Hand-over from the visit to a brand that sells window and vent openers online.

They need an electric linear actuator: a push-pull drive that opens and closes a top-hung window. Their buyers fit it themselves, and three complaints fill their returns desk: pins that don't fit, water inside, and units that died against a stuck sash. They expect to sell 30,000 a year.

**What it must do**
- Stroke 150 mm; thrust 750 N, pushing and pulling.
- Speed 10 mm/s unloaded, 7 mm/s at full thrust.
- Run 2 minutes in every 20.
- Stop by itself at both ends, and hold 750 N with the power off.
- Survive a blocked sash at any point, and work again once the power has been switched off and on.

**What it must fit**
- No more than 290 mm between pin centres when closed.
- A space 55 mm wide and 95 mm high, cord outlet included.
- Their fork brackets, with parallel pins. Some kits have 6 mm pins, others 1/4 inch. The rear fork is 16 mm between its cheeks, the front one 22 mm. There is 15 mm free behind each pin, and the cheeks' rounded ends reach 8 mm past it.
- Two supply wires, 24 V DC, from the installer's reversing switch. The supply gives 2 A continuously and 5 A for up to 15 seconds.
- No more than 1 kg without the cord, since one person holds it overhead while fitting it.

**Where it lives**
- Outdoors on the frame: IP65, -15 to +45 °C.
- It is posted in a plain carton. Nothing may slide out, work loose or snap off on the way.

Strokes of 300 and 500 mm should follow, with as few new pieces as possible.

# The design

**Thrust that stays put without power**

The useful output is small: 750 N at 7 mm/s is 5.3 W. Holding 750 N with the power off and surviving a stuck sash will shape more of the design than power does.

A rack would need 750 N x 6 mm = 4.5 N m on even a 12 mm pinion, and a brake to hold it. A ball screw also runs back, and would leave the whole load to a brake. I choose a trapezoidal screw, Tr12 x 3, in a bronze nut. Its lead angle is atan(3 / (π x 10.5)) = 5.2°, and greased bronze on steel with a friction of 0.1 holds up to atan(0.1 / cos 15°) = 5.9° on these flanks. A 6 mm lead would give 10.3° and let the window fall. The price is efficiency. For the torque I take a worse friction of 0.17, which with the guide's drag leaves 33%. The screw then needs 750 x 0.003 / (2π x 0.33) = 1.09 N m.

**Where the motor goes**

The motor is a bought sealed brushed unit, 38 mm across and 73.5 long: 5,600 rpm idle, 0.06 N m rated, 0.177 N m stalled. Put in line behind the screw, it would take the closed length from 255 to about 328 mm, past the 290 allowed. A worm drive would stand it square to the rod. The housing already reaches 21 mm below the rod's axis, so 73.5 mm of motor brings that to 94.5 mm before any worm is drawn, against 95.

So the motor lies beside the tube, its axis 36 mm above the rod's, and a flat gearbox joins the two at the rear. Three spur stages, 13:39, 13:37 and 12:38, give 27:1. That makes 5,600 / 27 x 3 / 60 = 10.4 mm/s idle. At full thrust the motor gives 0.053 N m at about 3,900 rpm, which is 7.2 mm/s. With 0.76 through the gears, the rated torque gives 0.06 x 27 x 0.76 x 0.33 x 2π / 0.003 = 850 N.

The modules rise from 0.5 to 0.7 as the torque rises. Two compound gears turn on hardened 3 mm pins held at both ends. They and the output gear are pressed and sintered in steel. The motor pinion has only 1.2 mm of metal between its bore and tooth roots, too thin for that, so it is hobbed from bar. It slips on the shaft's flat with retaining compound, and the sealed motor never sees a press.

**The stuck sash**

There is no clutch. A blocked rod gets what the stalled motor gives: at the same friction, 750 x 0.177 / 0.053 = 2,500 N. A resettable PTC inside the motor cuts the current, within 10 s by its rating, and resets with the power off. The whole load path is therefore sized for 2,500 N.

- **Bearing.** A deep-groove 8 x 22 mm bearing has a static rating near 1.4 kN and should take no more than a quarter of that along its axis, which is less than 750 N. I use a double-row angular contact bearing, 8 x 22 x 11, rated 2.6 kN static. Its equivalent load is 0.76 of the thrust, so it is 4.6 times safe at 750 N and 1.37 times in a jam.
- **Screw.** Alloy steel. The thinnest section that the thrust passes, the 6.7 mm relief in front of the lock nut's thread, sees 2,500 / 35.3 = 71 MPa in a pull. As a column over its 170 mm of thread, on the 8.5 mm root, it buckles near 18 kN.
- **Rod.** Aluminium tube, 20 x 16 mm, with M17 x 1 at both ends. The 1.5 mm left at the thread sees 2,500 / 87 = 29 MPa.
- **Gearbox.** Two A380 die castings, which suit 30,000 a year and let the bearing seats and pin holes be cut accurately afterwards. In a pull, three screws hold the halves together. By their levers about the rod's axis, the two M4 take 940 N each and the M3 takes 625 N. The base has a 4 mm floor, two beams and two ribs. I estimate 150 MPa in it during a jam, where the alloy yields at 160, too close for an estimate without the clutch listed below. Moist glass-filled nylon breaks near 110 MPa, so it is out at this depth.

**One tube for several jobs**

A plain round tube would need a separate key against turning, screw bosses and a wire duct. An extrusion in 6063 gives all of these in one section: a 25.2 mm bore, four ribs with screw ports, and a channel below for the switches and leads. The ports open into the bore as vees. An acetal guide, clamped between nut and rod, runs its four keys in those vees and carries a cam for the switches. For another stroke only tube, rod, screw and switch carrier change, with their leads.

At the front, a glass-filled nylon cap holds an O-ring and an acetal bush for the rod.

**Two wires, two ends**

Each limit switch is in series with the motor and has a diode across it, so reversed current can always drive the rod off its limit. No circuit board is needed for this. The switches open right at each end of the stroke. Set 1.5 mm further in, they would suit the idle rod, which coasts 3 mm, but at full thrust it coasts only 0.2 mm and would stop short. Hard stops lie 4 mm past each end.

The leads pass through a slot in the base and up a trough clear of the gears to a keyed plug and the motor. The motor's two tabs differ in width, so its leads can't be swapped. The cord leaves through a boot moulded onto it and squeezed in a notch of the cover.

**Keeping water out**

Every gasket lies beside a metal or plastic land that sets its squeeze at 20%, for example 1 mm down to 0.8. The screws pull up on the lands, so no joint relaxes with the rubber.

**Pins and assembly**

Holes of 6.4 mm take both pins. The rear eye is 14 mm wide with a 9.5 mm radius, and its pin sits 10 mm behind the gearbox. The rod's hole is 10 mm from its tip. That hole is drilled last, with nut, rod and tip locked together, in a jig that takes its angle from the guide's keys. Otherwise the place where two threads stop would decide whether the pins are parallel.

The bearing, gear pins and motor go into the base, then the tube with its wired carrier. The finished spindle slides in from the front and is locked by a nut from the rear. Cap, gears, cord and cover follow. For service, three screws open the gearbox and give access to the gears and plug and, once tail bearing, gears and wire guard are off, to the motor's screws.

**Check against the brief**

- Thrust 750 N both ways: met by calculation, 850 N at rated torque.
- Speed: 10.4 and 7.2 mm/s by calculation. The first has 4% in hand before the drag of gears and seal, the second only 3% on an estimated efficiency and a cool motor, so both are to be tested, with the drag of the brake included; a miss calls for a faster motor.
- Stroke 150 mm: met by calculation, give or take 0.3 / tan 35° = 0.4 mm at each end for the levers' setting. The switches open 150 mm apart, since 147 mm would give only 147.4 at full thrust. Coasting makes it 150 + 2 x 0.2 = 150.4 mm at full thrust and 150 + 2 x 3 = 156 idle, 1 mm short of either hard stop; both rest on the estimated coasting and are to be measured.
- Closed length: met as drawn, 255 mm; to be checked again once the brake and clutch are drawn.
- Space: met before the cord's bend, 48 x 85 mm over the cord boot; the body alone is 40 x 77. The cord must turn along the tube within the 7 mm of width that is left; its bend radius there has to be worked out, and the boot turned if it is too tight.
- Brackets: the forks fit, with 1 mm a side, at least 10 mm for the cheeks' 8, and up to 10 of the 15 mm behind the pins taken. A 6 mm pin has at least 0.4 mm of play in each hole, but a 1/4 inch pin (6.35 mm) may have only 0.05. The general tolerance of 0.2 mm either way would allow a 6.2 mm hole, which keeps that pin out, so both holes are held to 6.4 to 6.5 mm and gauged for undersize, the cover's after painting.
- Mass: about 850 g by estimate, which leaves 150 g for the brake, clutch, cut-out and vent; to be weighed complete.
- Supply: met at full thrust, 1.4 A of the 2. At start or stall 4.4 A is under the 5, but at -15 °C copper resists 14% less and may pass 4.4 / 0.86 = 5.1 A, so the cut-out must also limit the current.
- Holding: not met without a brake. At a friction of 0.1, 5.2° against 5.9° is a thin margin, and below 0.088 the sash could sink, so a spring brake that the turning motor releases must hold the screw both ways; to be tested under vibration.
- Jam: not met at low friction, and to be tested. The 2,500 N rests on the friction of 0.17; at 0.1 the stalled motor would give about 3,500 N, past the yield of the base and the static rating of the bearing. The sash and brackets get the same thrust, and the screw keeps it on them after the PTC trips, until the rod is driven back; the fitting instructions must say so, and the brand must tell us what load both bear. Just off a limit, a 3 A diode carries the 4.4 A until the PTC trips; the clutch must bring that within its rating. The output gear needs a clutch that slips at 1.5 N m, which even at a friction of 0.1 leaves 3,500 x 1.5 / (0.177 x 27 x 0.76) = 1,450 N. The 1.9 A drawn while it slips may never trip the PTC and is barely under the supply's 2 A, so within 15 seconds a cut-out must stop the motor until the supply is switched off; the clutch's heat until then has to be tested, and with the brake it takes some of the 35 mm of length in hand.
- Duty, IP65, temperature and the posted carton: to be tested. The PTC holds 1.5 A against 1.4 drawn, but less when warm: its hold at +45 °C has to be worked out, and a larger one fitted if it falls short. The stroke changes the volume inside by 314 mm² x 150 mm = 47 cm³, which can suck water in: a membrane vent must be added. Until there is a brake, only friction keeps the rod in during transport.
- Longer strokes: 300 mm met by calculation, with four new pieces and longer leads; on 320 mm of thread the screw buckles near 5.2 kN. 500 mm is not met yet: with 520 mm of thread, pinned at both ends, this screw buckles near 2.0 kN, below the 2,500 N of a jam. The clutch would bring a jam to 1,450 N at a friction of 0.1, but at 0.05 the thread's efficiency is 63% and 1.5 x 0.63 x 2π / 0.003 = 1,980 N gets through, which leaves nothing in hand. The two bearings at the screw's rear should clamp that end and so about double the 2.0 kN, to be proved by a load test.

Two weak spots remain. Fully out, the rod's pin is 178 mm beyond a bearing span of under 30 mm, so a side load at the tip is multiplied more than six times at the guide; the brackets must let the actuator swing. And if a limit switch fails, the rod runs onto its hard stop with the full stalled thrust, until there is a clutch to limit it.

The model that follows has no brake, clutch, cut-out or vent yet. It can't be released until it has all four.

design.py (build123d, millimetres) builds the pieces and their assembly, and ends with product, the parts list, where each made piece names the folder of its shop programs. Its other words: bodies: what moves as one, the first standing still; joins: how the copies of a body hold; joints: a tree, each at 0 in the pose drawn; couples: gears, screws, belts and cables; followers: pushed along until they touch; cables: drawn only; order: each copy with the way it comes from, and how far; show: about six seconds of the product at work; stands: false if it is held, hung or bolted down; mounted: what a wall, door or bench holds; in_place: wound, tied or threaded where it sits; carries: the load of its use; yearly: how many are made in a year; spec: the ratings, loads, sizes and flows of such a product; drives: what moves each axis; tools: tool points with their payload; tolerances: datums, sizes and fits that matter, by piece. Part 1 of 3:

FILE: design.py
"""Electric linear actuator, 24 V, 750 N, 150 mm stroke, with its rod fully out.

Each piece is built with Z along the rod toward the rear eye, Y toward the motor and X across.
Stations (names ending in _AT) are measured along the rod from the gearbox base's rim.
"""
import math
from functools import cache

from build123d import *


# ---- Main sizes
STROKE = 150
CLOSED_LENGTH = 105 + STROKE  # eye to rod hole
THRUST = 750
STALL_THRUST = 2500  # what the motor gives against a blocked rod
SPEED = 10  # idle; 7 mm/s at full thrust
AXIS_HEIGHT = 21
MOTOR_OFFSET = 36
PIN_HOLE_D = 6.4  # takes a 6 mm or 1/4 inch clevis pin (ISO 2341)
PIN_HOLE_CHAMFER = 0.8
OVERRUN = 4  # from each end of the stroke to the hard stop
GASKET_T, GASKET_GAP, GASKET_WEB = 1, 0.8, 2.4  # free, squeezed, and width
GASKET_PLAY = 0.1  # round the lands that locate a gasket and set its squeeze
CAST_DRAFT, CORE_DRAFT, SHALLOW_DRAFT, MOULD_DRAFT = 1.5, 3, 5, 0.6
CAST_FILLET, MOULD_FILLET = 0.5, 0.3
LEAD_IN, TAP_CHAMFER = 0.3, 0.1
DRILL_POINT = 140
GATE_FLAT = 0.6  # sinks the gate of a round moulding, and lets air past it


def polar(radius, angle, centre=(0, 0)):
    return (centre[0] + radius * math.cos(math.radians(angle)), centre[1] + radius * math.sin(math.radians(angle)))


def slope(angle):
    return math.tan(math.radians(angle))


def both_sides(*points):
    return [(side * x, y) for x, y in points for side in (1, -1)]


def bearing_to(a, b):
    return math.degrees(math.atan2(b[1] - a[1], b[0] - a[0]))


# ---- Gearbox
MOTOR_AXIS = (0, MOTOR_OFFSET)
BOX_W, BOX_CORNER_R, BOX_WALL = 40, 3, 2
BASE_T = 6
FLOOR_AT, DECK_AT = -2, -0.3  # the base's floor, and the top of its ribs and bearing pad
# Two beams along the rim and two ribs carry the pull from the bearing toward the top screw. The base bows 0.08 mm at 750 N,
# and sees 150 MPa with the motor stalled, where A380 yields at 160. The leads lie in the trough beside the left beam.
BEAM_X, BEAM_FROM, BEAM_TO = 13.8, -5, 34
BASE_RIB_X, BASE_RIB_W, BASE_RIB_FROM, BASE_RIB_TO = 5, 3.8, 8, 29
COVER_AT, BEVEL_AT, BACK_AT = GASKET_GAP, 15.5, 19
BEVEL_ANGLE = 28
ROOF_AT = BACK_AT - 3
CORNER_INSET = 4
CORNER_SCREWS = both_sides((BOX_W / 2 - CORNER_INSET, CORNER_INSET - AXIS_HEIGHT))
TOP_SCREW = (0, MOTOR_OFFSET + 15)
M3, M3_CLEAR, M4, M4_CLEAR = 3, 3.4, 4, 4.5
TOP_SEAT_AT = BEVEL_AT + 1
TOP_THREAD_L, TOP_CORE_D = 4.3, 2.5  # blind, since it lies behind the motor's gasket
COVER_SCREWS = [*((place, M4_CLEAR, BEVEL_AT) for place in CORNER_SCREWS), (TOP_SCREW, M3_CLEAR, TOP_SEAT_AT)]
COVER_SCREW_L, CORNER_RECESS_D, TOP_RECESS_D = 20, 9, 6.8
CORNER_LAND_R, TOP_LAND_R = 3.8, 3  # the cover is screwed down on three lands of the base
LAND_WEB = 1.7  # the gasket's bed round each land
SCREW_LANDS = [*((place, CORNER_LAND_R) for place in CORNER_SCREWS), (TOP_SCREW, TOP_LAND_R)]
COVER_WEB = 2.7  # the cover's corner bosses reach so far past their lands, to back the screws' recesses
EYE_AT, EYE_R, EYE_W, EYE_CHAMFER, EYE_ROOT_R = 29, 9.5, 14, 1.8, 3.5
SEAT_L, SEAT_WALL, SEAT_CORNER_R = 12, 2, 3
SEAT_OUTLINE = [(12.2, -20.7), (14.3, -15.5), (19, -9), (16.4, 16.6)]  # one cheek, from its foot to its shoulder
LEAD_SLOT, LEAD_SLOT_L, LEAD_SLOT_W = (-4.4, -15.4), 8, 4.8  # passes the finished loom with its socket

# ---- Outer tube and front cap
TUBE_L = STROKE + 40
TUBE_R, TUBE_WALL, CHANNEL_WALL = 14.2, 1.6, 1.4
BORE_R = TUBE_R - TUBE_WALL
TUBE_AT = -BASE_T - GASKET_GAP
PORT_CIRCLE_R, PORT_ANGLES = 15.5, (48, 132, 210, 330)
PORTS = [polar(PORT_CIRCLE_R, a) for a in PORT_ANGLES]
RIB_R = 2.8
PORT_D, PORT_OPENING = 2.3, 60  # for ISO 7049 ST2.9 screws
TAPPING_D, TAPPING_L, TAPPING_CLEAR = 2.9, 13, 3.2
CHANNEL_DEPTH, CHANNEL_W, CHANNEL_FLARE = 20.5, 20, 17
LEDGE_Y, LEDGE_GAP = -10.8, 17  # the ledges that keep the switch carrier down
TUBE_SEAL_W, TUBE_LAND_Y = 1.2, -9.8  # each end of the tube seals along its outer edge
CAP_AT = TUBE_AT - TUBE_L - GASKET_GAP
CAP_T, CAP_OVERHANG, CAP_RING_D, CAP_RING_H = 3, 0.4, 24.6, 1.5
CAP_LIP_T, CAP_SPIGOT_L, CAP_SPIGOT_D, CAP_ROD_PLAY = 2, 5, 24.8, 0.7  # the lip stays clear of the rod, which bears in the bush
SEAL_CORD, SEAL_GROOVE_D, SEAL_GROOVE_W = 1.5, 22.4, 2  # ISO 3601 rod groove with 20% squeeze
SEAL_AT = CAP_AT - CAP_T - CAP_RING_H + CAP_LIP_T

# ---- Rod
ROD_D, ROD_BORE = 20, 16
ROD_THREAD, ROD_PITCH, ROD_THREAD_L = 17, 1, 14  # seven turns strip at 18 kN, the tube yields at 15 kN
TIP_L, TIP_HOLE_FROM_END, TIP_CHAMFER, JOINT_CHAMFER = 29, 10, 1, 0.2
TIP_SPIGOT_L, RELIEF_D, RELIEF_L, THREAD_CHAMFER = 9, 15.6, 2, 0.8
TIP_RECESS_D, TIP_RECESS_L = 12, 2.5  # takes the screw's end when the rod is in
ROD_HOLE_AT = EYE_AT - CLOSED_LENGTH - STROKE
TIP_AT = ROD_HOLE_AT - TIP_HOLE_FROM_END + TIP_L

# ---- Bearings: ISO 15 sizes 30/8 and 685 as bore, outside, width
# The main one is a double-row angular contact bearing, and takes the thrust both ways. Its static rating is 2.6 kN,
# and its static load 0.76 x the thrust: it is 4.6 times safe at 750 N, and 1.3 times with the motor stalled.
MAIN_BEARING, TAIL_BEARING = (8, 22, 11), (5, 11, 5)
TAIL_JOURNAL_D = TAIL_BEARING[0] + 0.006  # with js6, a light press fit
CIRCLIP_T, CIRCLIP_GROOVE_D, CIRCLIP_GROOVE_W = 1, 23, 1.1  # DIN 472 22 x 1
MAIN_BEARING_AT = FLOOR_AT - CIRCLIP_GROOVE_W - MAIN_BEARING[2]
BOSS_D, BOSS_AT, SHOULDER_D, PAD_D = 24.9, -15.8, 18, 24.8
TAIL_BEARING_AT, TAIL_BOSS_D, TAIL_BOSS_AT, TAIL_SEAT_AT = 15.4, 15, 15, 20.9
EYE_CORE_D, EYE_CORE_AT, EYE_CORE_DRAFT = 7.5, 23, 15

# ---- Lead screw and nut: ISO 2904 Tr12 x 3, right hand
SCREW_D, LEAD, FLANK_ANGLE = 12, 3, 30
SCREW_ROOT_D, NUT_MINOR_D, THREAD_PLAY = 8.5, 9, 0.15
SCREW_RELIEF_D, SCREW_RELIEF_L = 8.3, 5
NUT_L, NUT_AF, NUT_FLANGE_T, NUT_FLANGE_D, NUT_CHAMFER = 17, 19, 3, 21.4, 0.3
NUT_AT = BOSS_AT - OVERRUN - STROKE
THREAD_END_AT = NUT_AT - NUT_L - OVERRUN
PIN_END_D, PIN_END_L = 6, 6
CLIP_GROOVE_D, CLIP_GROOVE_W, CLIP_T, CLIP_D, CLIP_PLAY = 5, 0.75, 0.7, 11, 0.25  # DIN 6799 size 5
TIP_GUIDE_D, TIP_GUIDE_T, TIP_GUIDE_PLAY = 15.7, 3, 0.15
SPACER_D, SPACER_BORE, SPACER_L = 11.6, 8.2, 2
LOCK_NUT_AT = MAIN_BEARING_AT + MAIN_BEARING[2] + SPACER_L
LOCK_THREAD, LOCK_PITCH, LOCK_NUT_AF, LOCK_NUT_T = 8, 1, 13, 4
LOCK_RELIEF_D, LOCK_RELIEF_L, LOCK_THREAD_AT = 6.7, 1.6, -1.5
GEAR_SEAT_D, GEAR_SEAT_AT, GEAR_FLAT, GEAR_SEAT_PLAY = 6.5, 3.5, 2.5, 0.1
GUIDE_L, GUIDE_WEB, GUIDE_PLAY, GUIDE_FLAT, KEY_TIP_R = 12.5, 2, 0.15, 11.2, 13.8
GUIDE_NOSE_L, GUIDE_NOSE_ANGLE = 1.5, 15  # leads the keys into the tube
CAM_X, CAM_T, CAM_DEPTH, CAM_RISE, CAM_ANGLE = 5.2, 2.6, 16.5, 2.1, 35
CAM_RAMP_L = CAM_RISE / slope(CAM_ANGLE)
ROD_AT = NUT_AT - NUT_FLANGE_T - GUIDE_WEB
ROD_L = ROD_AT - TIP_AT
BUSH_AT = NUT_AT - GUIDE_L - OVERRUN
BUSH_PLAY, BUSH_LAND_L, BUSH_NOSE_PLAY, HEX_PLAY = 0.15, 6, 0.2, 0.2
CRUSH_RIBS, CRUSH_RIB_ANGLE, CRUSH = 6, 8, 0.04  # on the bush's nose; they take up its play in the cap
BUSH_SCREW, BUSH_SCREW_D, BUSH_SCREW_L, BUSH_SCREW_CORE, BUSH_SCREW_CLEAR = (0, -14.8), 2.2, 6.5, 1.8, 2.4
BUSH_LUG_W, BUSH_LUG_T = 4.8, 1.6

# ---- Gear train: module, pinion teeth, wheel teeth, profile shift of the pinion
STAGES = [(0.5, 13, 39, 0.4), (0.6, 13, 37, 0.4), (0.7, 12, 38, 0.4)]
PRESSURE_ANGLE, BACKLASH, GEAR_POSITION, FACE_PLACE = 20, 0.1, 0.04, 0.04
DEDENDUM, LAST_PINION_DEDENDUM = 1.25, 1.4  # in modules; the deeper root (ISO 53 profile D) clears the tips of the output gear, which runs off centre on its flat
CENTRES = [m * (pinion + wheel) / 2 for m, pinion, wheel, _ in STAGES]
RATIOS = [wheel / pinion for _, pinion, wheel, _ in STAGES]
SECOND_AXIS = polar(CENTRES[2], 109)
_span = math.dist(SECOND_AXIS, MOTOR_AXIS)
_swing = math.degrees(math.acos((CENTRES[1] ** 2 + _span**2 - CENTRES[0] ** 2) / (2 * CENTRES[1] * _span)))
FIRST_AXIS = polar(CENTRES[1], bearing_to(SECOND_AXIS, MOTOR_AXIS) - _swing, SECOND_AXIS)
GEAR_PIN_D, GEAR_PIN_L, GEAR_PIN_AT, GEAR_PIN_PRESS, GEAR_BORE = 3, 20, -3.4, 0.02, 3.05
PIN_BOSS_D, PIN_DRILL_D, PIN_DRILL_PAST, COVER_PIN_HOLE_D = 6.8, 2.8, 0.6, 3.03
SHIM_D, SHIM_BORE, SHIM_T, END_PLAY, LAYER_GAP = 7, 3.2, 0.5, 0.5, 0.8
FIRST_WHEEL_W, FIRST_PINION_W, SECOND_WHEEL_W, SECOND_PINION_W = 2.7, 4.8, 3.2, 6.1
FIRST_AT = SHIM_T
SECOND_AT = FIRST_AT + FIRST_WHEEL_W + LAYER_GAP
OUTPUT_AT = SECOND_AT + SECOND_WHEEL_W + LAYER_GAP
OUTPUT_W, OUTPUT_HUB_D = 5, 10
CLIP_AT = OUTPUT_AT + OUTPUT_W + CLIP_PLAY
MOTOR_PINION_AT, MOTOR_PINION_W, MOTOR_PINION_PLAY = -1.3, 5, 0.05
GEAR_PINS = [(FIRST_AXIS, FIRST_AT, FIRST_AT + FIRST_WHEEL_W + FIRST_PINION_W), (SECOND_AXIS, SECOND_AT, SECOND_AT + SECOND_WHEEL_W + SECOND_PINION_W)]
COVER_PIN_HOLE_AT = GEAR_PIN_AT + GEAR_PIN_L + 0.5

# ---- Motor
MOTOR_D, MOTOR_L = 38, 73.5
MOTOR_GASKET_T, MOTOR_GASKET_GAP, MOTOR_GASKET_BORE = 1.5, 1.2, 32
MOTOR_LAND_D = MOTOR_GASKET_BORE - 2 * GASKET_PLAY  # the motor is screwed down on this land, which centres its gasket and sets its squeeze
MOTOR_AT = -BASE_T - MOTOR_GASKET_GAP
SHIELD_T, END_CAP_T, SEAM_W, END_CAP_R, END_BOSS_D, END_BOSS_H = 2, 5, GASKET_GAP, 1.2, 11, 3
TIE_SCREWS, TIE_D, TIE_HEAD_D, TIE_HEAD_H, TIE_RECESS = [(0, 14.5), (0, -14.5)], 2.5, 4.6, 1.8, 0.8
CAN_WALL, SPIGOT_L, SHIELD_WEB = 1.4, 3.5, 5.5
CAN_BORE = MOTOR_D - 2 * CAN_WALL
PILOT_D, PILOT_L, PILOT_PLAY, SHAFT_D, SHAFT_FLAT = 13, 4, 0.04, 3.17, 1.2
MOTOR_SCREWS, MOTOR_SCREW_L = both_sides((12.5, 0)), 10
MOTOR_HOLES = [(x, y + MOTOR_OFFSET) for x, y in MOTOR_SCREWS]
# DIN 46244 tabs of two widths, so that the motor's leads can't be swapped
TAB_X, TAB_Y, TAB_W, WIDE_TAB_W, TAB_T, TAB_L, TAB_ROOM = 6.5, 9, 2.8, 4.8, 0.5, 9.5, 1.4
TABS = [((-TAB_X, TAB_Y), TAB_W), ((TAB_X, TAB_Y), WIDE_TAB_W)]
PROTECTOR_L, PROTECTOR_T, PROTECTOR_H = 12, 1.5, 8
MOTOR_BUSH_D, MOTOR_BUSH_L = 8, 5
CORE_D, CORE_L, CORE_AT, POLES, AIR_GAP = 25, 35, -26, 5, 0.5  # stations from the motor's face
COMMUTATOR_D, COMMUTATOR_L, COMMUTATOR_AT, COIL_END = 8, 10, -9, 6
CARD_T, BRUSH_W, BRUSH_L, BRUSH_AT, BRUSH_SPRING_L = 1.5, 4, 7, -12.5, 4

# ---- Limit switches (12.8 x 6.5 x 5.8 ultra-subminiature), carrier and leads
SWITCH_L, SWITCH_BELOW, SWITCH_ABOVE, SWITCH_T = 12.8, 1.5, 5, 5.8
SWITCH_HOLE_D, SWITCH_HOLE_PITCH, TERMINAL_PITCH, TERMINAL_L, TERMINAL_W = 2, 6.5, 5.08, 2.8, 0.9
SWITCH_PEG_PLAY, SWITCH_PEG_FLATS = 0.1, 1.2
LEVER_PIVOT, LEVER_T, LEVER_W, ROLLER, ROLLER_R = (-5.8, 5.5), 0.3, 4, (11.5, 0.5), 1.3
# Each lever is set on a gauge to trip at 8 degrees, within 0.3 mm at its tip; the ramp brings it there at the stroke's end.
# The cam's face then takes it 1 mm further, to 3 degrees, and its own stop at 0 degrees lies 0.6 mm beyond that.
LEVER_FREE, LEVER_TRIP, LEVER_AT_END = 13, 8, 7.95
TRIP_AHEAD = 0  # each switch opens so far before its end of the stroke; at full thrust the rod hardly coasts on
DIODE_D, DIODE_L, DIODE_LEAD_D, DIODE_OFF, DIODE_TILT = 3.2, 6.4, 0.8, 1.8, 70  # DO-15
CARRIER_T, CARRIER_PLAY, CARRIER_END_PLAY, CARRIER_RIB_X, CARRIER_RIB_H = 1.2, 0.15, 1, -3.2, 3
CARRIER_NOSE_L, CARRIER_NOSE_TAPER, TROUGH_NOSE_TAPER = 4, 0.5, 0.3
CARRIER_SCREW, CARRIER_SCREW_L, CARRIER_BOSS_L = (5.5, -15.4), 9.5, 5.5  # of the bush screw's diameter
CARRIER_Y = CHANNEL_WALL - CHANNEL_DEPTH + CARRIER_PLAY
SWITCH_X, SWITCH_Y = -2.7, CARRIER_Y + CARRIER_T
_along, _across = polar(math.hypot(*ROLLER), bearing_to((0, 0), ROLLER) + LEVER_TRIP)
_up_the_ramp = _across + LEVER_PIVOT[1] + SWITCH_X - CAM_X + ROLLER_R / math.cos(math.radians(CAM_ANGLE))
LEVER_TOUCH = _along + CAM_RAMP_L - _up_the_ramp / slope(CAM_ANGLE)  # from the hinge to the cam's end, as the switch trips
REAR_SWITCH_AT = NUT_AT + STROKE - TRIP_AHEAD - GUIDE_NOSE_L - LEVER_TOUCH - LEVER_PIVOT[0]
FRONT_SWITCH_AT = NUT_AT + TRIP_AHEAD - GUIDE_L + LEVER_TOUCH + LEVER_PIVOT[0]
WIRE_D = 1.2  # 0.35 mm2, thin-walled
SLEEVE, SLEEVE_AT, SLEEVE_L, SLEEVE_WALL = (-6, -15.2), -11.5, 10, 0.4  # guards the two leads in the base's slot
GUARD_AT, GUARD_T, GUARD_L, GUARD_W, GUARD_Y = 4.5, 1.5, 23.4, 12.2, 37.2
GUARD_LEGS, GUARD_LEG_D, GUARD_PEG_D, GUARD_PEG_L, PEG_PRESS = both_sides((9.3, 40.9)), 3.4, 2.5, 2.8, 0.08
SOCKET_L, SOCKET_W, SOCKET_H, PLUG_OUT, PLUG_IN, POLE_PITCH = 10, 6, 4.2, 3, 5, 2.5
SOCKET_PLACE = (-PLUG_OUT / 2, MOTOR_OFFSET)
CRADLE_WALL, CRADLE_H, CRADLE_PLAY = 1.2, 1.2, 0.2  # the rim on the guard that socket and plug lie in
KEEPER_D, KEEPER_AT = 4.4, GUARD_AT + GUARD_T + SOCKET_H + 0.4  # a post in the cover keeps the socket in its cradle, and the guard on its pegs
RECEPTACLE_WALL, RECEPTACLE_T, RECEPTACLE_H, RECEPTACLE_AT = 1.1, 2.6, 6, FLOOR_AT + 0.2

# ---- Cord and boot
CORD_D, CORD_CORE_D, STRANDS_D = 5, 1.6, 0.9
BOOT_ANGLE, BOOT_NECK_W, BOOT_NECK_L, BOOT_FLANGE, BOOT_FLANGE_T = 135, 9, 10, 2, 1.8
BOOT_TAIL_D, BOOT_CORE_D, BOOT_TAIL_L, BOOT_RIBS, BOOT_RIB_W, BOOT_SPINE_W = 9, 7.4, 13.5, 4, 2, 1.6
BOOT_SQUEEZE = 0.3  # on each side of the neck
BOOT_AT = COVER_AT + BOOT_NECK_L / 2
CORD_IN, CORD_OUT = BOX_W / 2 - BOX_WALL - BOOT_FLANGE_T - 0.5, BOX_W / 2 + 1 + BOOT_TAIL_L
BOOT_PLACE = Pos(*MOTOR_AXIS) * Rot(0, 0, BOOT_ANGLE - 90)


# ---------------------------------------------------------------- Sketches and features
def level(z):
    return Plane.XY.offset(z)


def laid(sketch, z, way=1):
    """The sketch's face at station z, looking along +Z or -Z."""
    face = sketch.faces()[0].moved(Location((0, 0, z)))
    return face if face.normal_at().Z * way > 0 else -face


def drafted(sketch, start, end, angle):
    """The sketch extruded from one station to another; it narrows by the draft angle."""
    face = laid(sketch, start, end - start)
    prism = Solid.extrude(face, (0, 0, end - start))
    return prism.draft([f for f in prism.faces() if abs(f.normal_at().Z) < 0.5], Plane(face), angle)


def creases(builder):
    """The corners of the outline in hand that are not rounded yet."""
    ends = [(e @ k, e % k) for e in builder.edges() for k in (0, 1)]
    ways = lambda v: [way for place, way in ends if (place - Vector(v)).length < 1e-5]
    return [v for v in builder.vertices() if abs(ways(v)[0].dot(ways(v)[1])) < 0.999]


def rims(part, z, *radii):
    """The circular edges at a station that have one of these radii."""
    circles = part.edges().filter_by(GeomType.CIRCLE).filter_by_position(Axis.Z, z - 0.01, z + 0.01)
    return [e for e in circles if any(abs(e.radius - r) < 0.01 for r in radii)]


def turned(*points):
    """A half section through (radius, z), to revolve about Z."""
    with BuildSketch(Plane.XZ) as section:
        with BuildLine():
            Polyline(*points, close=True)
        make_face()
    return section.sketch


def round_body(points, at=(0, 0)):
    """A bore or boss of that half section, standing at a place."""
    return Solid.revolve(turned(*points).face(), 360, Axis.Z).moved(Location(at))


def cone(d, start, end, draft, at=(0, 0)):
    """A boss or core pin, d across at its root, that narrows by its draft."""
    return round_body([(0, start), (d / 2, start), (d / 2 - abs(end - start) * slope(draft), end), (0, end)], at)


def seat(d, mouth, floor, at=(0, 0), lead_in=LEAD_IN):
    """A bore with a lead-in chamfer at its mouth."""
    way = math.copysign(1, floor - mouth)
    return round_body([(0, mouth), (d / 2 + lead_in, mouth), (d / 2, mouth + way * lead_in), (d / 2, floor), (0, floor)], at)


def blind_hole(d, mouth, floor, at, drill_d=PIN_DRILL_D, lead_in=LEAD_IN):
    """A blind reamed or tapped hole, with what the drill leaves under it."""
    way = math.copysign(1, floor - mouth)
    drilled = floor + way * PIN_DRILL_PAST
    point = drilled + way * drill_d / 2 / slope(DRILL_POINT / 2)
    return round_body([(0, mouth), (d / 2 + lead_in, mouth), (d / 2, mouth + way * lead_in), (d / 2, floor), (drill_d / 2, floor), (drill_d / 2, drilled), (0, point)], at)


def clevis_hole(half_width, z):
    """The cross hole for a mounting pin, along X, countersunk at both mouths."""
    r, c = PIN_HOLE_D / 2, PIN_HOLE_CHAMFER
    ends = [(0, half_width + 1), (r + c + 1, half_width + 1), (r, half_width - c)]
    return round_body([*ends, *((x, -h) for x, h in ends[::-1])]).moved(Location((0, 0, z), (0, 90, 0)))


def corner_blocks(r):
    """The gearbox's two corners, from r inside each corner screw outward."""
    with BuildSketch() as blocks:
        with Locations(*[(x + math.copysign(r, x), y - r) for x, y in CORNER_SCREWS]):
            RectangleRounded(4 * r, 4 * r, r)
    return blocks.sketch


def box_outline(inset=0, corner_web=LAND_WEB):
    """The gearbox seen along the rod; inset, its inside, less the three screw bosses."""
    r, top_r = BOX_W / 2 - inset, TOP_LAND_R + LAND_WEB
    with BuildSketch() as outline:
        with BuildLine():
            Polyline((-r, MOTOR_OFFSET), (-r, inset - AXIS_HEIGHT), (r, inset - AXIS_HEIGHT), (r, MOTOR_OFFSET))
            ThreePointArc((r, MOTOR_OFFSET), (0, MOTOR_OFFSET + r), (-r, MOTOR_OFFSET))
        make_face()
        if inset:
            add(corner_blocks(CORNER_LAND_R + corner_web), mode=Mode.SUBTRACT)
            with Locations((TOP_SCREW[0], TOP_SCREW[1] + top_r)):
                SlotCenterToCenter(2 * top_r, 2 * top_r, rotation=90, mode=Mode.SUBTRACT)
            fillet(creases(outline), 1.4)
        else:
            fillet(outline.vertices().group_by(Axis.Y)[0], BOX_CORNER_R)
    return outline.sketch


def channel_corners(inset, top):
    """The switch channel's flared section, inset from the tube's outside, up to a height."""
    floor = inset - CHANNEL_DEPTH
    half = lambda y: CHANNEL_W / 2 + (y + CHANNEL_DEPTH) * slope(CHANNEL_FLARE) - inset / math.cos(math.radians(CHANNEL_FLARE))
    return [(-half(floor), floor), (half(floor), floor), (half(top), top), (-half(top), top)]


def tube_outline(grow=0):
    with BuildSketch() as outline:
        Polygon(*channel_corners(-grow, PORTS[-1][1]), align=None)
        fillet(outline.vertices().group_by(Axis.Y)[0], 1.8 + grow)
        Circle(TUBE_R + grow)
        with Locations(*PORTS):
            Circle(RIB_R + grow)
        fillet(creases(outline), 0.6)
    return outline.sketch


def tube_land():
    """The land on the base and on the cap that the tube's end stands on, and that its gasket is slipped over"""
    with BuildSketch() as land:
        Polygon(*channel_corners(TUBE_SEAL_W, TUBE_LAND_Y), align=None)
        fillet(land.vertices(), 0.6)
        Circle(TUBE_R - TUBE_SEAL_W)
        fillet(creases(land), 0.8)
    return land.sketch


def port_vee(angle, play=0, tip=PORT_CIRCLE_R):
    """The vee that opens a screw port into the bore; with play, the key that runs in it."""
    apex = PORT_CIRCLE_R - play / math.sin(math.radians(PORT_OPENING / 2))
    half = lambda r: (apex - r) * slope(PORT_OPENING / 2)
    root = BORE_R - 1
    corners = [(root, -half(root)), (tip, -half(tip)), (tip, half(tip)), (root, half(root))] if play else [(root, -half(root)), (apex, 0), (root, half(root))]
    return [polar(math.hypot(x, y), angle + math.degrees(math.atan2(y, x))) for x, y in corners]


def tube_hollow():
    """The inside of the tube: bore, switch channel and open screw ports"""
    with BuildSketch() as hollow:
        Polygon(*channel_corners(CHANNEL_WALL, LEDGE_Y), align=None)
        fillet(hollow.vertices(), 0.4)
        Circle(BORE_R)
        with Locations((0, LEDGE_Y)):
            Rectangle(LEDGE_GAP, 6)
        with Locations(*PORTS):
            Circle(PORT_D / 2)
        for angle in PORT_ANGLES:
            Polygon(*port_vee(angle), align=None)
        fillet([v for v in creases(hollow) if math.hypot(v.X, v.Y) < PORT_CIRCLE_R - 1.5], 0.4)
    return hollow.sketch


@cache
def gear_outline(stage, wheel):
    """Involute teeth with round roots, one tooth on +X."""
    module, pinion_teeth, wheel_teeth, shift = STAGES[stage]
    teeth, shift = (wheel_teeth, -shift) if wheel else (pinion_teeth, shift)
    dedendum = LAST_PINION_DEDENDUM if stage == len(STAGES) - 1 and not wheel else DEDENDUM
    alpha, pitch_r = math.radians(PRESSURE_ANGLE), module * teeth / 2
    base_r, tip_r, root_r = pitch_r * math.cos(alpha), pitch_r + module * (1 + shift), pitch_r - module * (dedendum - shift)
    half_tooth = (module * (math.pi / 2 + 2 * shift * math.tan(alpha)) - BACKLASH / 2) / (2 * pitch_r) + math.tan(alpha) - alpha
    rolls = [math.sqrt((tip_r / base_r) ** 2 - 1) * k for k in (0, 0.45, 0.75, 1)]
    flank = [(base_r * math.hypot(1, t), math.degrees(half_tooth - t + math.atan(t))) for t in rolls]
    step = 360 / teeth
    with BuildSketch() as outline:
        with BuildLine():
            for centre in (k * step for k in range(teeth)):
                rising, falling = ([polar(r, centre + side * a) for r, a in flank] for side in (-1, 1))
                Spline(*rising)
                ThreePointArc(rising[-1], polar(tip_r, centre), falling[-1])
                Spline(*falling)
                ThreePointArc(falling[0], polar(root_r, centre + step / 2), polar(base_r, centre + step - flank[0][1]))
        make_face()
    return outline.sketch


def thread_grooves(first, turns):
    """One solid for each turn of the Tr12 x 3 groove, whose middle passes +X at station first."""
    width = lambda d: (LEAD + THREAD_PLAY) / 2 + (d - (SCREW_D - LEAD / 2)) * slope(FLANK_ANGLE / 2)
    section = turned(*[(d / 2, side * width(d) / 2) for d, side in ((SCREW_ROOT_D, -1), (SCREW_D + 0.6, -1), (SCREW_D + 0.6, 1), (SCREW_ROOT_D, 1))])
    turn = Solid.sweep(section.face(), Wire([Edge.make_helix(LEAD, LEAD, SCREW_D / 2)]), is_frenet=True)
    return [turn.moved(Location((0, 0, first + k * LEAD))) for k in range(turns)]


def d_section(d, flat):
    """A round section with a flat on +X, so far from its axis."""
    with BuildSketch() as section:
        Circle(d / 2)
        with Locations((flat, 0)):
            Rectangle(d, d, align=(Align.MIN, Align.CENTER), mode=Mode.SUBTRACT)
    return section.sketch


# ---------------------------------------------------------------- Gearbox
# Drilled through the base's floor: diameter, places, far end
BASE_HOLES = [(TAPPING_CLEAR, PORTS, -BASE_T), (M3_CLEAR, MOTOR_HOLES, MOTOR_AT), (GUARD_PEG_D, GUARD_LEGS, MOTOR_AT), (BUSH_SCREW_CLEAR, [CARRIER_SCREW], TUBE_AT)]


def seat_outline():
    """The wall that the tube's end stands in, open underneath."""
    foot_y = SEAT_OUTLINE[0][1]
    cheek = [(SEAT_OUTLINE[0][0] - 2, foot_y - 5), *SEAT_OUTLINE[1:]]
    with BuildSketch() as wall:
        Polygon(*cheek, *((-x, y) for x, y in cheek[::-1]), align=None)
        fillet([v for v in wall.vertices() if v.Y > foot_y], SEAT_CORNER_R)
        offset(wall.sketch, -SEAT_WALL, kind=Kind.INTERSECTION, mode=Mode.SUBTRACT)
        with Locations((0, foot_y)):
            Rectangle(BOX_W, BOX_W, align=(Align.CENTER, Align.MAX), mode=Mode.SUBTRACT)
    return wall.sketch


def base_opening():
    """The inside of the base's rim, between its beams"""
    with BuildSketch() as opening:
        add(box_outline(GASKET_WEB))
        with Locations(*both_sides((BEAM_X + BOX_W / 4, (BEAM_FROM + BEAM_TO) / 2))):
            RectangleRounded(BOX_W / 2, BEAM_TO - BEAM_FROM, 6, mode=Mode.SUBTRACT)
        fillet(creases(opening), 1.4)
    return opening.sketch


@cache
def base_pocket():
    """The shallow room of the base, round its pad, ribs and bosses, with the tabs' slots through its floor"""
    with BuildPart() as room:
        add(drafted(base_opening(), 0, FLOOR_AT, SHALLOW_DRAFT))
        with BuildSketch(mode=Mode.PRIVATE) as deck:
            Circle(PAD_D / 2)
            with Locations(*both_sides((BASE_RIB_X, (BASE_RIB_FROM + BASE_RIB_TO) / 2))):
                SlotOverall(BASE_RIB_TO - BASE_RIB_FROM, BASE_RIB_W, rotation=90)
            fillet(creases(deck), 0.8)
        add(drafted(deck.sketch, FLOOR_AT, DECK_AT, SHALLOW_DRAFT), mode=Mode.SUBTRACT)
        for axis, gear_from, _ in GEAR_PINS:
            add(cone(PIN_BOSS_D, FLOOR_AT, gear_from - SHIM_T, CORE_DRAFT, axis), mode=Mode.SUBTRACT)
        fillet(room.edges().group_by(Axis.Z)[0], CAST_FILLET)
        with BuildSketch(level(FLOOR_AT)):
            for (x, y), width in TABS:
                with Locations((x, y + MOTOR_OFFSET)):
                    SlotOverall(width + 2 * TAB_ROOM, TAB_T + 2 * TAB_ROOM)
        extrude(amount=FLOOR_AT - MOTOR_AT, dir=(0, 0, -1), taper=SHALLOW_DRAFT)
    return room.part


@cache
def make_gearbox_base():
    with BuildPart() as base:
        add(drafted(box_outline(), 0, -BASE_T, CAST_DRAFT))
        add(drafted(seat_outline(), -BASE_T, -BASE_T - SEAT_L, CAST_DRAFT))
        front = base.faces().filter_by(Plane.XY).filter_by_position(Axis.Z, -BASE_T - 0.1, -BASE_T + 0.1)[0]
        fillet([e for wire in front.inner_wires() for e in wire.edges() if e.center().Y > SEAT_OUTLINE[0][1] + 0.1], CAST_FILLET)
        # Tube and motor stand on lands inside their gaskets, and the bearing boss pilots the tube's bore
        add(drafted(tube_land(), -BASE_T, TUBE_AT, CORE_DRAFT))
        add(cone(MOTOR_LAND_D, -BASE_T, MOTOR_AT, CORE_DRAFT, MOTOR_AXIS))
        add(round_body([(0, TUBE_AT), (BOSS_D / 2, TUBE_AT), (BOSS_D / 2 - 0.25, BOSS_AT + 0.5), (BOSS_D / 2 - 0.75, BOSS_AT), (0, BOSS_AT)]))
        for axis, gear_from, _ in GEAR_PINS:
            add(cone(PIN_BOSS_D, FLOOR_AT, gear_from - SHIM_T, CORE_DRAFT, axis))
        add(base_pocket(), mode=Mode.SUBTRACT)
        add([cone(2 * r, 0, COVER_AT, 0, place) for place, r in SCREW_LANDS])
        with BuildSketch(level(FLOOR_AT)):
            with Locations(LEAD_SLOT):
                RectangleRounded(LEAD_SLOT_L, LEAD_SLOT_W, 1.2)
        extrude(amount=FLOOR_AT - TUBE_AT, dir=(0, 0, -1), taper=-SHALLOW_DRAFT, mode=Mode.SUBTRACT)
        # Bearing seat 22 H7, circlip groove and motor pilot
        add(seat(MAIN_BEARING[1], DECK_AT, MAIN_BEARING_AT), mode=Mode.SUBTRACT)
        add(cone(SHOULDER_D, MAIN_BEARING_AT, BOSS_AT, SHALLOW_DRAFT), mode=Mode.SUBTRACT)
        add(cone(CIRCLIP_GROOVE_D, FLOOR_AT - CIRCLIP_GROOVE_W, FLOOR_AT, 0), mode=Mode.SUBTRACT)
        add(cone(PILOT_D, FLOOR_AT, MOTOR_AT, 0, MOTOR_AXIS), mode=Mode.SUBTRACT)
        for axis, gear_from, _ in GEAR_PINS:
            add(blind_hole(GEAR_PIN_D - GEAR_PIN_PRESS, gear_from - SHIM_T, GEAR_PIN_AT, axis), mode=Mode.SUBTRACT)
        for d, places, end in BASE_HOLES:
            with Locations(*[(x, y, FLOOR_AT) for x, y in places]):
                Cylinder(d / 2, FLOOR_AT - end, align=(Align.CENTER, Align.CENTER, Align.MAX), mode=Mode.SUBTRACT)
        for place in CORNER_SCREWS:
            add(seat(M4, COVER_AT, -BASE_T, place, TAP_CHAMFER), mode=Mode.SUBTRACT)
        add(blind_hole(M3, COVER_AT, -TOP_THREAD_L, TOP_SCREW, TOP_CORE_D, TAP_CHAMFER), mode=Mode.SUBTRACT)
    return base.part


def boot_plane(radius=0):
    """Across the boot, at a radius from the motor's axis: Z points out of the gearbox, Y along the rod."""
    return Plane((0, radius, BOOT_AT), x_dir=(-1, 0, 0), z_dir=(0, 1, 0))


def boot_notch(grow=0):
    """The notch in the cover's rim that the boot slides into; grown, the boot's neck."""
    half, end = BOOT_NECK_W / 2 + grow, BOOT_NECK_L / 2
    top, narrow = end + 2 * grow, half - BOOT_NECK_L * slope(CORE_DRAFT)
    with BuildPart() as notch:
        with BuildSketch(boot_plane(BOX_W / 2 - 5)) as section:
            Polygon((-half, -end), (half, -end), (narrow, top), (-narrow, top), align=None)
            fillet(section.vertices().group_by(Axis.Y)[-1], 1.5 + grow)
        extrude(amount=6)
    return notch.part


@cache
def cover_room():
    """The gear room of the cover, round its bosses and its post"""
    with BuildPart() as room:
        add(drafted(box_outline(BOX_WALL, COVER_WEB), COVER_AT, ROOF_AT, CORE_DRAFT - 0.5))
        add(cone(TAIL_BOSS_D, ROOF_AT, TAIL_BOSS_AT, SHALLOW_DRAFT), mode=Mode.SUBTRACT)
        for axis, _, gear_to in GEAR_PINS:
            add(cone(PIN_BOSS_D, ROOF_AT, gear_to + SHIM_T + END_PLAY, CORE_DRAFT, axis), mode=Mode.SUBTRACT)
        add(cone(KEEPER_D, ROOF_AT, KEEPER_AT, CORE_DRAFT, SOCKET_PLACE), mode=Mode.SUBTRACT)
        fillet(room.edges().group_by(Axis.Z)[-1], 0.7)
    return room.part


def cover_opening():
    return BOOT_PLACE * boot_notch()


def cover_screw_holes():
    return [cone(clear + 2 * (head_at - COVER_AT) * slope(CAST_DRAFT), COVER_AT, head_at, CAST_DRAFT, place) for place, clear, head_at in COVER_SCREWS]


def corner_recesses():
    with BuildPart() as recesses:
        with BuildSketch(level(BEVEL_AT)):
            add(corner_blocks(CORNER_RECESS_D / 2))
        extrude(amount=BACK_AT - BEVEL_AT, taper=-CORE_DRAFT - 1)
        fillet(recesses.edges().group_by(Axis.Z)[0], CAST_FILLET)
    return recesses.part


def eye_lug():
    root = EYE_AT - BACK_AT
    with BuildPart() as lug:
        with BuildSketch(Plane.YZ):
            with BuildLine():
                top = polar(EYE_R, CAST_DRAFT, (0, EYE_AT))
                foot = top[0] + (top[1] - ROOF_AT) * slope(CAST_DRAFT)
                Polyline(top, (foot, ROOF_AT), (-foot, ROOF_AT), (-top[0], top[1]))
                ThreePointArc((-top[0], top[1]), (0, EYE_AT + EYE_R), top)
            make_face()
        extrude(amount=EYE_W, both=True)
        with BuildSketch(Plane.XZ):
            cheek = [(EYE_W / 2 + (EYE_AT - z) * slope(CAST_DRAFT), z) for z in (ROOF_AT, EYE_AT + root + 1)]
            Polygon(*cheek, *((-x, z) for x, z in cheek[::-1]), align=None)
        extrude(amount=2 * EYE_R, both=True, mode=Mode.INTERSECT)
        cheeks = lug.faces().sort_by(Axis.X)
        chamfer([e for f in (cheeks[0], cheeks[-1]) for e in f.edges() if e.center().Z > ROOF_AT + 1], EYE_CHAMFER)
    return lug.part


@cache
def make_gearbox_cover():
    with BuildPart() as cover:
        add(drafted(box_outline(), COVER_AT, BEVEL_AT, CAST_DRAFT))
        extrude(cover.faces().sort_by(Axis.Z)[-1], BACK_AT - BEVEL_AT, taper=BEVEL_ANGLE)
        add(eye_lug())
        fillet([e for e in cover.edges() if abs(e.center().Z - BACK_AT) < 0.01 and e.center().length < math.hypot(BACK_AT, 12)], EYE_ROOT_R)
        # Recesses for the screw heads; those at the corners are open to the sides
        add(corner_recesses(), mode=Mode.SUBTRACT)
        add(cone(TOP_RECESS_D, BACK_AT, TOP_SEAT_AT, CORE_DRAFT + 2, TOP_SCREW), mode=Mode.SUBTRACT)
        add([cover_room(), cover_opening(), *cover_screw_holes()], mode=Mode.SUBTRACT)
        # Tail bearing seat 11 H7, the core that lightens the eye's root, and the gear pins' holes
        add(seat(TAIL_BEARING[1], TAIL_BOSS_AT, TAIL_SEAT_AT), mode=Mode.SUBTRACT)
        add(cone(EYE_CORE_D, TAIL_SEAT_AT, EYE_CORE_AT, EYE_CORE_DRAFT), mode=Mode.SUBTRACT)
        for axis, _, gear_to in GEAR_PINS:
            add(blind_hole(COVER_PIN_HOLE_D, gear_to + SHIM_T + END_PLAY, COVER_PIN_HOLE_AT, axis), mode=Mode.SUBTRACT)
        add(clevis_hole(EYE_W / 2, EYE_AT), mode=Mode.SUBTRACT)
    return cover.part


def gasket_outline():
    """It passes inside the corner screws, whose holes go through the base"""
    return box_outline() - corner_blocks(CORNER_LAND_R + GASKET_PLAY)


def make_gearbox_gasket():
    with BuildPart() as gasket:
        extrude(gasket_outline(), GASKET_T)
        extrude(box_outline(GASKET_WEB), GASKET_T, mode=Mode.SUBTRACT)
        with Locations(TOP_SCREW):
            Hole(TOP_LAND_R + GASKET_PLAY)
    return gasket.part


def make_motor_gasket():
    with BuildPart() as gasket:
        with BuildSketch():
            Circle(MOTOR_D / 2)
            Circle(MOTOR_GASKET_BORE / 2, mode=Mode.SUBTRACT)
        extrude(amount=MOTOR_GASKET_T)
    return gasket.part


def make_cord_boot():
    """Built about the motor's axis: two flanges follow the cover's wall, and a ribbed tail points outward."""
    end = COVER_AT + BOOT_NECK_L + BOOT_FLANGE
    outside, inside = BOX_W / 2, BOX_W / 2 - BOX_WALL
    narrow_out, narrow_in = ((end - COVER_AT) * slope(a) for a in (CAST_DRAFT, CORE_DRAFT - 0.5))
    with BuildPart() as boot:
        add(round_body([(inside - BOOT_FLANGE_T, COVER_AT), (outside + BOOT_FLANGE_T, COVER_AT), (outside + BOOT_FLANGE_T - narrow_out, end), (inside - BOOT_FLANGE_T - narrow_in + 0.6, end)]))
        with BuildSketch(boot_plane(inside / 2)) as flange:
            half, near, far = BOOT_NECK_W / 2 + BOOT_FLANGE, COVER_AT - BOOT_AT, end - BOOT_AT
            Polygon((-half, near), (half, near), (half - narrow_out, far), (narrow_out - half, far), align=None)
            fillet(flange.vertices().group_by(Axis.Y)[-1], 2)
        extrude(amount=outside, mode=Mode.INTERSECT)
        wall = round_body([(inside, COVER_AT), (outside, COVER_AT), (outside - narrow_out, end), (inside - narrow_in, end)])
        add(wall.cut(boot_notch(BOOT_SQUEEZE)), mode=Mode.SUBTRACT)
        root, pitch = outside + 1, BOOT_TAIL_L / BOOT_RIBS
        add(boot_plane() * cone(BOOT_CORE_D, root, root + BOOT_TAIL_L, 0))
        for k in range(BOOT_RIBS):
            rib_end = root + (k + 1) * pitch
            add(boot_plane() * cone(BOOT_TAIL_D, rib_end - BOOT_RIB_W, rib_end, 0))
        # Four spines join the ribs lengthwise
        with BuildSketch(boot_plane(root)):
            Rectangle(BOOT_TAIL_D, BOOT_SPINE_W)
            Rectangle(BOOT_SPINE_W, BOOT_TAIL_D)
            Circle(BOOT_TAIL_D / 2, mode=Mode.INTERSECT)
        extrude(amount=BOOT_TAIL_L)
        add(boot_plane() * cone(CORD_D, inside / 2, root + BOOT_TAIL_L, 0), mode=Mode.SUBTRACT)
    return boot.part


def make_cord():
    """The length of the cord that the boot is moulded over; the rest of it is among the cables."""
    with BuildPart() as cord:
        with BuildSketch(boot_plane(CORD_IN)):
            Circle(CORD_D / 2)
        extrude(amount=CORD_OUT - CORD_IN)
    return cord.part


# ---------------------------------------------------------------- Tube, cap and rod
def make_outer_tube():
    with BuildPart() as tube:
        extrude(laid(tube_outline(), 0, -1), TUBE_L)
        extrude(laid(tube_hollow(), 0, -1), TUBE_L, mode=Mode.SUBTRACT)
    return tube.part


def make_tube_gasket():
    """It lies round the tube's land, and its holes close on the roots of the screws' threads."""
    with BuildPart() as gasket:
        extrude(laid(tube_outline(CAP_OVERHANG / 2), 0), GASKET_T)
        extrude(laid(tube_land(), 0), GASKET_T, mode=Mode.SUBTRACT)
        with Locations(*PORTS):
            Hole(PORT_D / 2)
    return gasket.part


def cap_bore(z):
    """The radius of the cap's drafted bore, at a height above the cap's back face"""
    return SEAL_GROOVE_D / 2 + (z + CAP_AT - SEAL_AT - SEAL_GROOVE_W / 2) * slope(MOULD_DRAFT)


def bush_lug():
    """The outline of the bush's lug, and of the boss in the cap that it is screwed to"""
    with BuildSketch() as lug:
        with Locations(BUSH_SCREW):
            Circle(BUSH_LUG_W / 2)
            Rectangle(BUSH_LUG_W, -BUSH_SCREW[1] - SEAL_GROOVE_D / 2 - 0.6, align=(Align.CENTER, Align.MIN))
    return lug.sketch


def bush_screw_hole():
    return seat(BUSH_SCREW_CORE, CAP_SPIGOT_L, CAP_SPIGOT_L - BUSH_SCREW_L + 0.6, BUSH_SCREW)


def make_front_cap():
    front, floor = -CAP_T - CAP_RING_H, SEAL_AT - CAP_AT
    with BuildPart() as cap:
        add(drafted(tube_outline(CAP_OVERHANG), 0, -CAP_T, 1))
        add(round_body([(0, -CAP_T), (CAP_RING_D / 2, -CAP_T), (CAP_RING_D / 2 - 0.5, front), (0, front)]))
        # The land sets the gasket's squeeze; the spigot pilots the tube, and holds the rod seal and the bush
        add(drafted(tube_land(), 0, GASKET_GAP, CORE_DRAFT))
        add(round_body([(0, GASKET_GAP), (CAP_SPIGOT_D / 2 + 0.05, GASKET_GAP), (CAP_SPIGOT_D / 2, CAP_SPIGOT_L - LEAD_IN), (CAP_SPIGOT_D / 2 - LEAD_IN, CAP_SPIGOT_L), (0, CAP_SPIGOT_L)]))
        mouth = [(cap_bore(CAP_SPIGOT_L) + LEAD_IN, CAP_SPIGOT_L), (cap_bore(CAP_SPIGOT_L - LEAD_IN), CAP_SPIGOT_L - LEAD_IN)]
        add(round_body([(0, CAP_SPIGOT_L), *mouth, (cap_bore(floor), floor), (0, floor)]), mode=Mode.SUBTRACT)
        add(cone(ROD_D + CAP_ROD_PLAY, floor, front, 1), mode=Mode.SUBTRACT)
        fillet([*rims(cap.part, -CAP_T, CAP_RING_D / 2), *rims(cap.part, floor, cap_bore(floor))], MOULD_FILLET)
        add(drafted(bush_lug(), GASKET_GAP, CAP_SPIGOT_L, MOULD_DRAFT))
        add(bush_screw_hole(), mode=Mode.SUBTRACT)
        with Locations(*PORTS):
            Hole(TAPPING_CLEAR / 2)
    return cap.part


def make_rod_bush():
    """The rod bears in its parallel nose, which seats in the cap and closes the seal's groove; a screw through its lug keeps it there"""
    nose, rear = SEAL_AT + SEAL_GROOVE_W - CAP_AT - CAP_SPIGOT_L, BUSH_AT - CAP_AT - CAP_SPIGOT_L
    bore, outside = (ROD_D + BUSH_PLAY) / 2, BORE_R - GUIDE_PLAY
    tip, root = (cap_bore(CAP_SPIGOT_L + z) - BUSH_NOSE_PLAY / 2 for z in (nose + LEAD_IN, 0))
    wide, narrow = bore + (rear - nose - BUSH_LAND_L) * slope(MOULD_DRAFT), outside - rear * slope(MOULD_DRAFT)
    with BuildPart() as bush:
        revolve(turned((bore, nose), (tip - LEAD_IN, nose), (tip, nose + LEAD_IN), (root, 0), (outside, 0), (narrow, rear - 0.5), (narrow - 0.5, rear), (wide + 0.5, rear), (wide, rear - 0.5),
                       (bore, nose + BUSH_LAND_L)))
        fillet(rims(bush.part, 0, root), MOULD_FILLET)
        crest = [(cap_bore(CAP_SPIGOT_L + z) + CRUSH, z) for z in (nose + 1.5, 0)]
        for k in range(CRUSH_RIBS):
            revolve(turned((tip - LEAD_IN, nose + LEAD_IN), *crest, (tip - LEAD_IN, 0)).rotate(Axis.Z, k * 360 / CRUSH_RIBS - CRUSH_RIB_ANGLE / 2), revolution_arc=CRUSH_RIB_ANGLE)
        add(drafted(bush_lug(), 0, BUSH_LUG_T, 1))
        add(cone(BUSH_SCREW_CLEAR, 0, BUSH_LUG_T, 0, BUSH_SCREW), mode=Mode.SUBTRACT)
    return bush.part


def make_rod():
    """Both ends are alike."""
    end = [(ROD_BORE / 2, ROD_THREAD_L), (ROD_THREAD / 2, ROD_THREAD_L), (ROD_THREAD / 2, LEAD_IN), (ROD_THREAD / 2 + LEAD_IN, 0), (ROD_D / 2 - JOINT_CHAMFER, 0), (ROD_D / 2, JOINT_CHAMFER)]
    with BuildPart() as rod:
        revolve(turned(*end, *((r, ROD_L - z) for r, z in end[::-1])))
    return rod.part


def make_rod_tip():
    """Its pin hole is drilled last, when the tip is locked in the rod, so that it lies parallel to the rear eye."""
    r, thread, recess, recess_floor = ROD_D / 2, ROD_THREAD / 2, TIP_RECESS_D / 2, TIP_SPIGOT_L - TIP_RECESS_L
    with BuildPart() as tip:
        revolve(turned((0, -TIP_L), (r - TIP_CHAMFER, -TIP_L), (r, TIP_CHAMFER - TIP_L), (r, -JOINT_CHAMFER), (r - JOINT_CHAMFER, 0), (RELIEF_D / 2, 0), (RELIEF_D / 2, RELIEF_L), (thread, RELIEF_L),
                       (thread, TIP_SPIGOT_L - THREAD_CHAMFER), (thread - THREAD_CHAMFER, TIP_SPIGOT_L), (recess, TIP_SPIGOT_L), (recess, recess_floor), (0, recess_floor - recess / slope(DRILL_POINT / 2))))
        add(clevis_hole(r, TIP_HOLE_FROM_END - TIP_L), mode=Mode.SUBTRACT)
    return tip.part


# ---------------------------------------------------------------- Screw and nut
SCREW_FRONT_AT, SCREW_TAIL_AT = THREAD_END_AT - PIN_END_L, TAIL_BEARING_AT + TAIL_BEARING[2]
TIP_CLIP_AT = THREAD_END_AT - TIP_GUIDE_T - CLIP_PLAY - CLIP_GROOVE_W
THREAD_START_AT = BOSS_AT - SCREW_RELIEF_L
GROOVE_AT = THREAD_END_AT - LEAD  # where the screw's groove passes +X

@cache
def make_lead_screw():
    major, journal, gear_seat, tail, pin, clip = (d / 2 for d in (SCREW_D, MAIN_BEARING[0], GEAR_SEAT_D - GEAR_SEAT_PLAY, TAIL_JOURNAL_D, PIN_END_D, CLIP_GROOVE_D))
    relief, lock_relief = SCREW_RELIEF_D / 2, LOCK_RELIEF_D / 2
    with BuildPart() as screw:
        revolve(turned(
            (0, SCREW_FRONT_AT), (pin - LEAD_IN, SCREW_FRONT_AT), (pin, SCREW_FRONT_AT + LEAD_IN),
            (pin, TIP_CLIP_AT), (clip, TIP_CLIP_AT), (clip, TIP_CLIP_AT + CLIP_GROOVE_W), (pin, TIP_CLIP_AT + CLIP_GROOVE_W), (pin, THREAD_END_AT),
            (relief, THREAD_END_AT), (major, THREAD_END_AT + major - relief), (major, THREAD_START_AT), (relief, THREAD_START_AT), (relief, BOSS_AT), (major, BOSS_AT),
            (major, MAIN_BEARING_AT), (journal, MAIN_BEARING_AT), (journal, LOCK_THREAD_AT - LOCK_RELIEF_L), (lock_relief, LOCK_THREAD_AT - LOCK_RELIEF_L), (lock_relief, LOCK_THREAD_AT),
            (journal, LOCK_THREAD_AT), (journal, GEAR_SEAT_AT - 0.5), (journal - 0.5, GEAR_SEAT_AT), (gear_seat, GEAR_SEAT_AT),
            (gear_seat, CLIP_AT), (clip, CLIP_AT), (clip, CLIP_AT + CLIP_GROOVE_W), (gear_seat, CLIP_AT + CLIP_GROOVE_W), (gear_seat, TAIL_BEARING_AT - LEAD_IN), (gear_seat - LEAD_IN, TAIL_BEARING_AT),
            (tail, TAIL_BEARING_AT), (tail, SCREW_TAIL_AT - LEAD_IN), (tail - LEAD_IN, SCREW_TAIL_AT), (0, SCREW_TAIL_AT)))
        with Locations((GEAR_FLAT, 0, GEAR_SEAT_AT)):
            Box(GEAR_SEAT_D, GEAR_SEAT_D, TAIL_BEARING_AT - GEAR_SEAT_AT, align=(Align.MIN, Align.CENTER, Align.MIN), mode=Mode.SUBTRACT)
        grooves = thread_grooves(GROOVE_AT, int((THREAD_START_AT - GROOVE_AT) // LEAD) + 1)
        for alternate in (grooves[::2], grooves[1::2]):
            add(alternate, mode=Mode.SUBTRACT)
    return screw.part


def make_drive_nut():
    """Its Tr12 x 3 thread is drawn plain"""
    thread, bore, neck = ROD_THREAD / 2, SCREW_D / 2, -NUT_FLANGE_T - RELIEF_L
    with BuildPart() as nut:
        revolve(turned((bore + NUT_CHAMFER, 0), (NUT_FLANGE_D / 2, 0), (NUT_FLANGE_D / 2, -NUT_FLANGE_T), (RELIEF_D / 2, -NUT_FLANGE_T), (RELIEF_D / 2, neck), (thread, neck),
                       (thread, THREAD_CHAMFER - NUT_L), (thread - THREAD_CHAMFER, -NUT_L), (bore + NUT_CHAMFER, -NUT_L), (bore, NUT_CHAMFER - NUT_L), (bore, -NUT_CHAMFER)))
        with BuildSketch():
            RegularPolygon(NUT_AF / 2, 6, major_radius=False)
        extrude(amount=-NUT_L, mode=Mode.INTERSECT)
    return nut.part


def guide_outline(cam):
    """A ring with four keys for the ports' vees and a flat over the switches, with or without the cam that works them."""
    with BuildSketch() as outline:
        Circle(BORE_R - GUIDE_PLAY)
        with Locations((0, -GUIDE_FLAT)):
            Rectangle(2 * BORE_R, BORE_R, align=(Align.CENTER, Align.MAX), mode=Mode.SUBTRACT)
        with Locations((0, BORE_R - GUIDE_PLAY - GATE_FLAT)):
            Rectangle(2 * BORE_R, BORE_R, align=(Align.CENTER, Align.MIN), mode=Mode.SUBTRACT)
        for angle in PORT_ANGLES:
            Polygon(*port_vee(angle, GUIDE_PLAY, KEY_TIP_R), align=None)
        if cam:
            with Locations((CAM_X, -CAM_DEPTH)):
                Rectangle(CAM_T, CAM_DEPTH / 2, align=(Align.MIN, Align.MIN))
        fillet(creases(outline), 0.5)
    return outline.sketch


def cam_ramp(end, way):
    """The wedge that is taken off one end of the cam; its other sides lean, for the mould."""
    toe, top, bottom = CAM_X - 0.3, -GUIDE_FLAT - 0.5, -CAM_DEPTH - 0.6
    length = (CAM_X + CAM_RISE - toe) / slope(CAM_ANGLE)
    far, lean = end + way * length, length * slope(CORE_DRAFT + 1)
    with BuildPart() as wedge:
        with BuildSketch(Plane.XZ):
            Polygon((CAM_X + CAM_RISE, end), (toe - lean, end), (toe, far), align=None)
        extrude(amount=-bottom, dir=(0, -1, 0))
        with BuildSketch(Plane.YZ):
            Polygon((top, end), (bottom, end), (bottom + lean, far), (top - lean, far), align=None)
        extrude(amount=BORE_R, dir=(1, 0, 0), mode=Mode.INTERSECT)
    return wedge.part


def make_nut_guide():
    web_front = -NUT_FLANGE_T - GUIDE_WEB
    with BuildPart() as guide:
        # It is widest near its rear end, as far from the bush as can be
        add(drafted(guide_outline(cam=True), -GUIDE_NOSE_L, -GUIDE_L, MOULD_DRAFT))
        add(drafted(guide_outline(cam=False), -GUIDE_NOSE_L, 0, GUIDE_NOSE_ANGLE))
        add([cam_ramp(-GUIDE_NOSE_L, -1), cam_ramp(-GUIDE_L, 1)], mode=Mode.SUBTRACT)
        with BuildSketch(level(-NUT_FLANGE_T)):
            RegularPolygon((NUT_AF + HEX_PLAY) / 2, 6, major_radius=False)
            Circle(NUT_FLANGE_D / 2 + 0.15, mode=Mode.INTERSECT)
        extrude(amount=NUT_FLANGE_T, mode=Mode.SUBTRACT)
        add(cone(ROD_D + 0.5, -GUIDE_L, web_front, MOULD_DRAFT), mode=Mode.SUBTRACT)
        fillet(guide.edges().filter_by_position(Axis.Z, web_front - 0.01, web_front + 0.01), MOULD_FILLET)
        add(cone(ROD_THREAD + 0.3, web_front, -NUT_FLANGE_T, 1), mode=Mode.SUBTRACT)
    return guide.part


def make_tip_guide():
    with BuildPart() as ring:
        with BuildSketch():
            Circle(TIP_GUIDE_D / 2)
            Circle((PIN_END_D + TIP_GUIDE_PLAY) / 2, mode=Mode.SUBTRACT)
        extrude(amount=TIP_GUIDE_T)
        chamfer(ring.edges().group_by(Axis.Z)[0], LEAD_IN)
        split(bisect_by=Plane.YZ.offset(TIP_GUIDE_D / 2 - GATE_FLAT), keep=Keep.BOTTOM)
    return ring.part


def make_spacer():
    with BuildPart() as spacer:
        with BuildSketch():
            Circle(SPACER_D / 2)
            Circle(SPACER_BORE / 2, mode=Mode.SUBTRACT)
        extrude(amount=SPACER_L)
    return spacer.part


# ---------------------------------------------------------------- Gears
def pinion_bore():
    return d_section(SHAFT_D + MOTOR_PINION_PLAY, SHAFT_FLAT + MOTOR_PINION_PLAY / 2)


def make_motor_pinion():
    """It slips on the motor's shaft up to the end of the flat, which drives it."""
    with BuildPart() as pinion:
        extrude(laid(gear_outline(0, False), 0), MOTOR_PINION_W)
        extrude(pinion_bore(), MOTOR_PINION_W, mode=Mode.SUBTRACT)
    return pinion.part
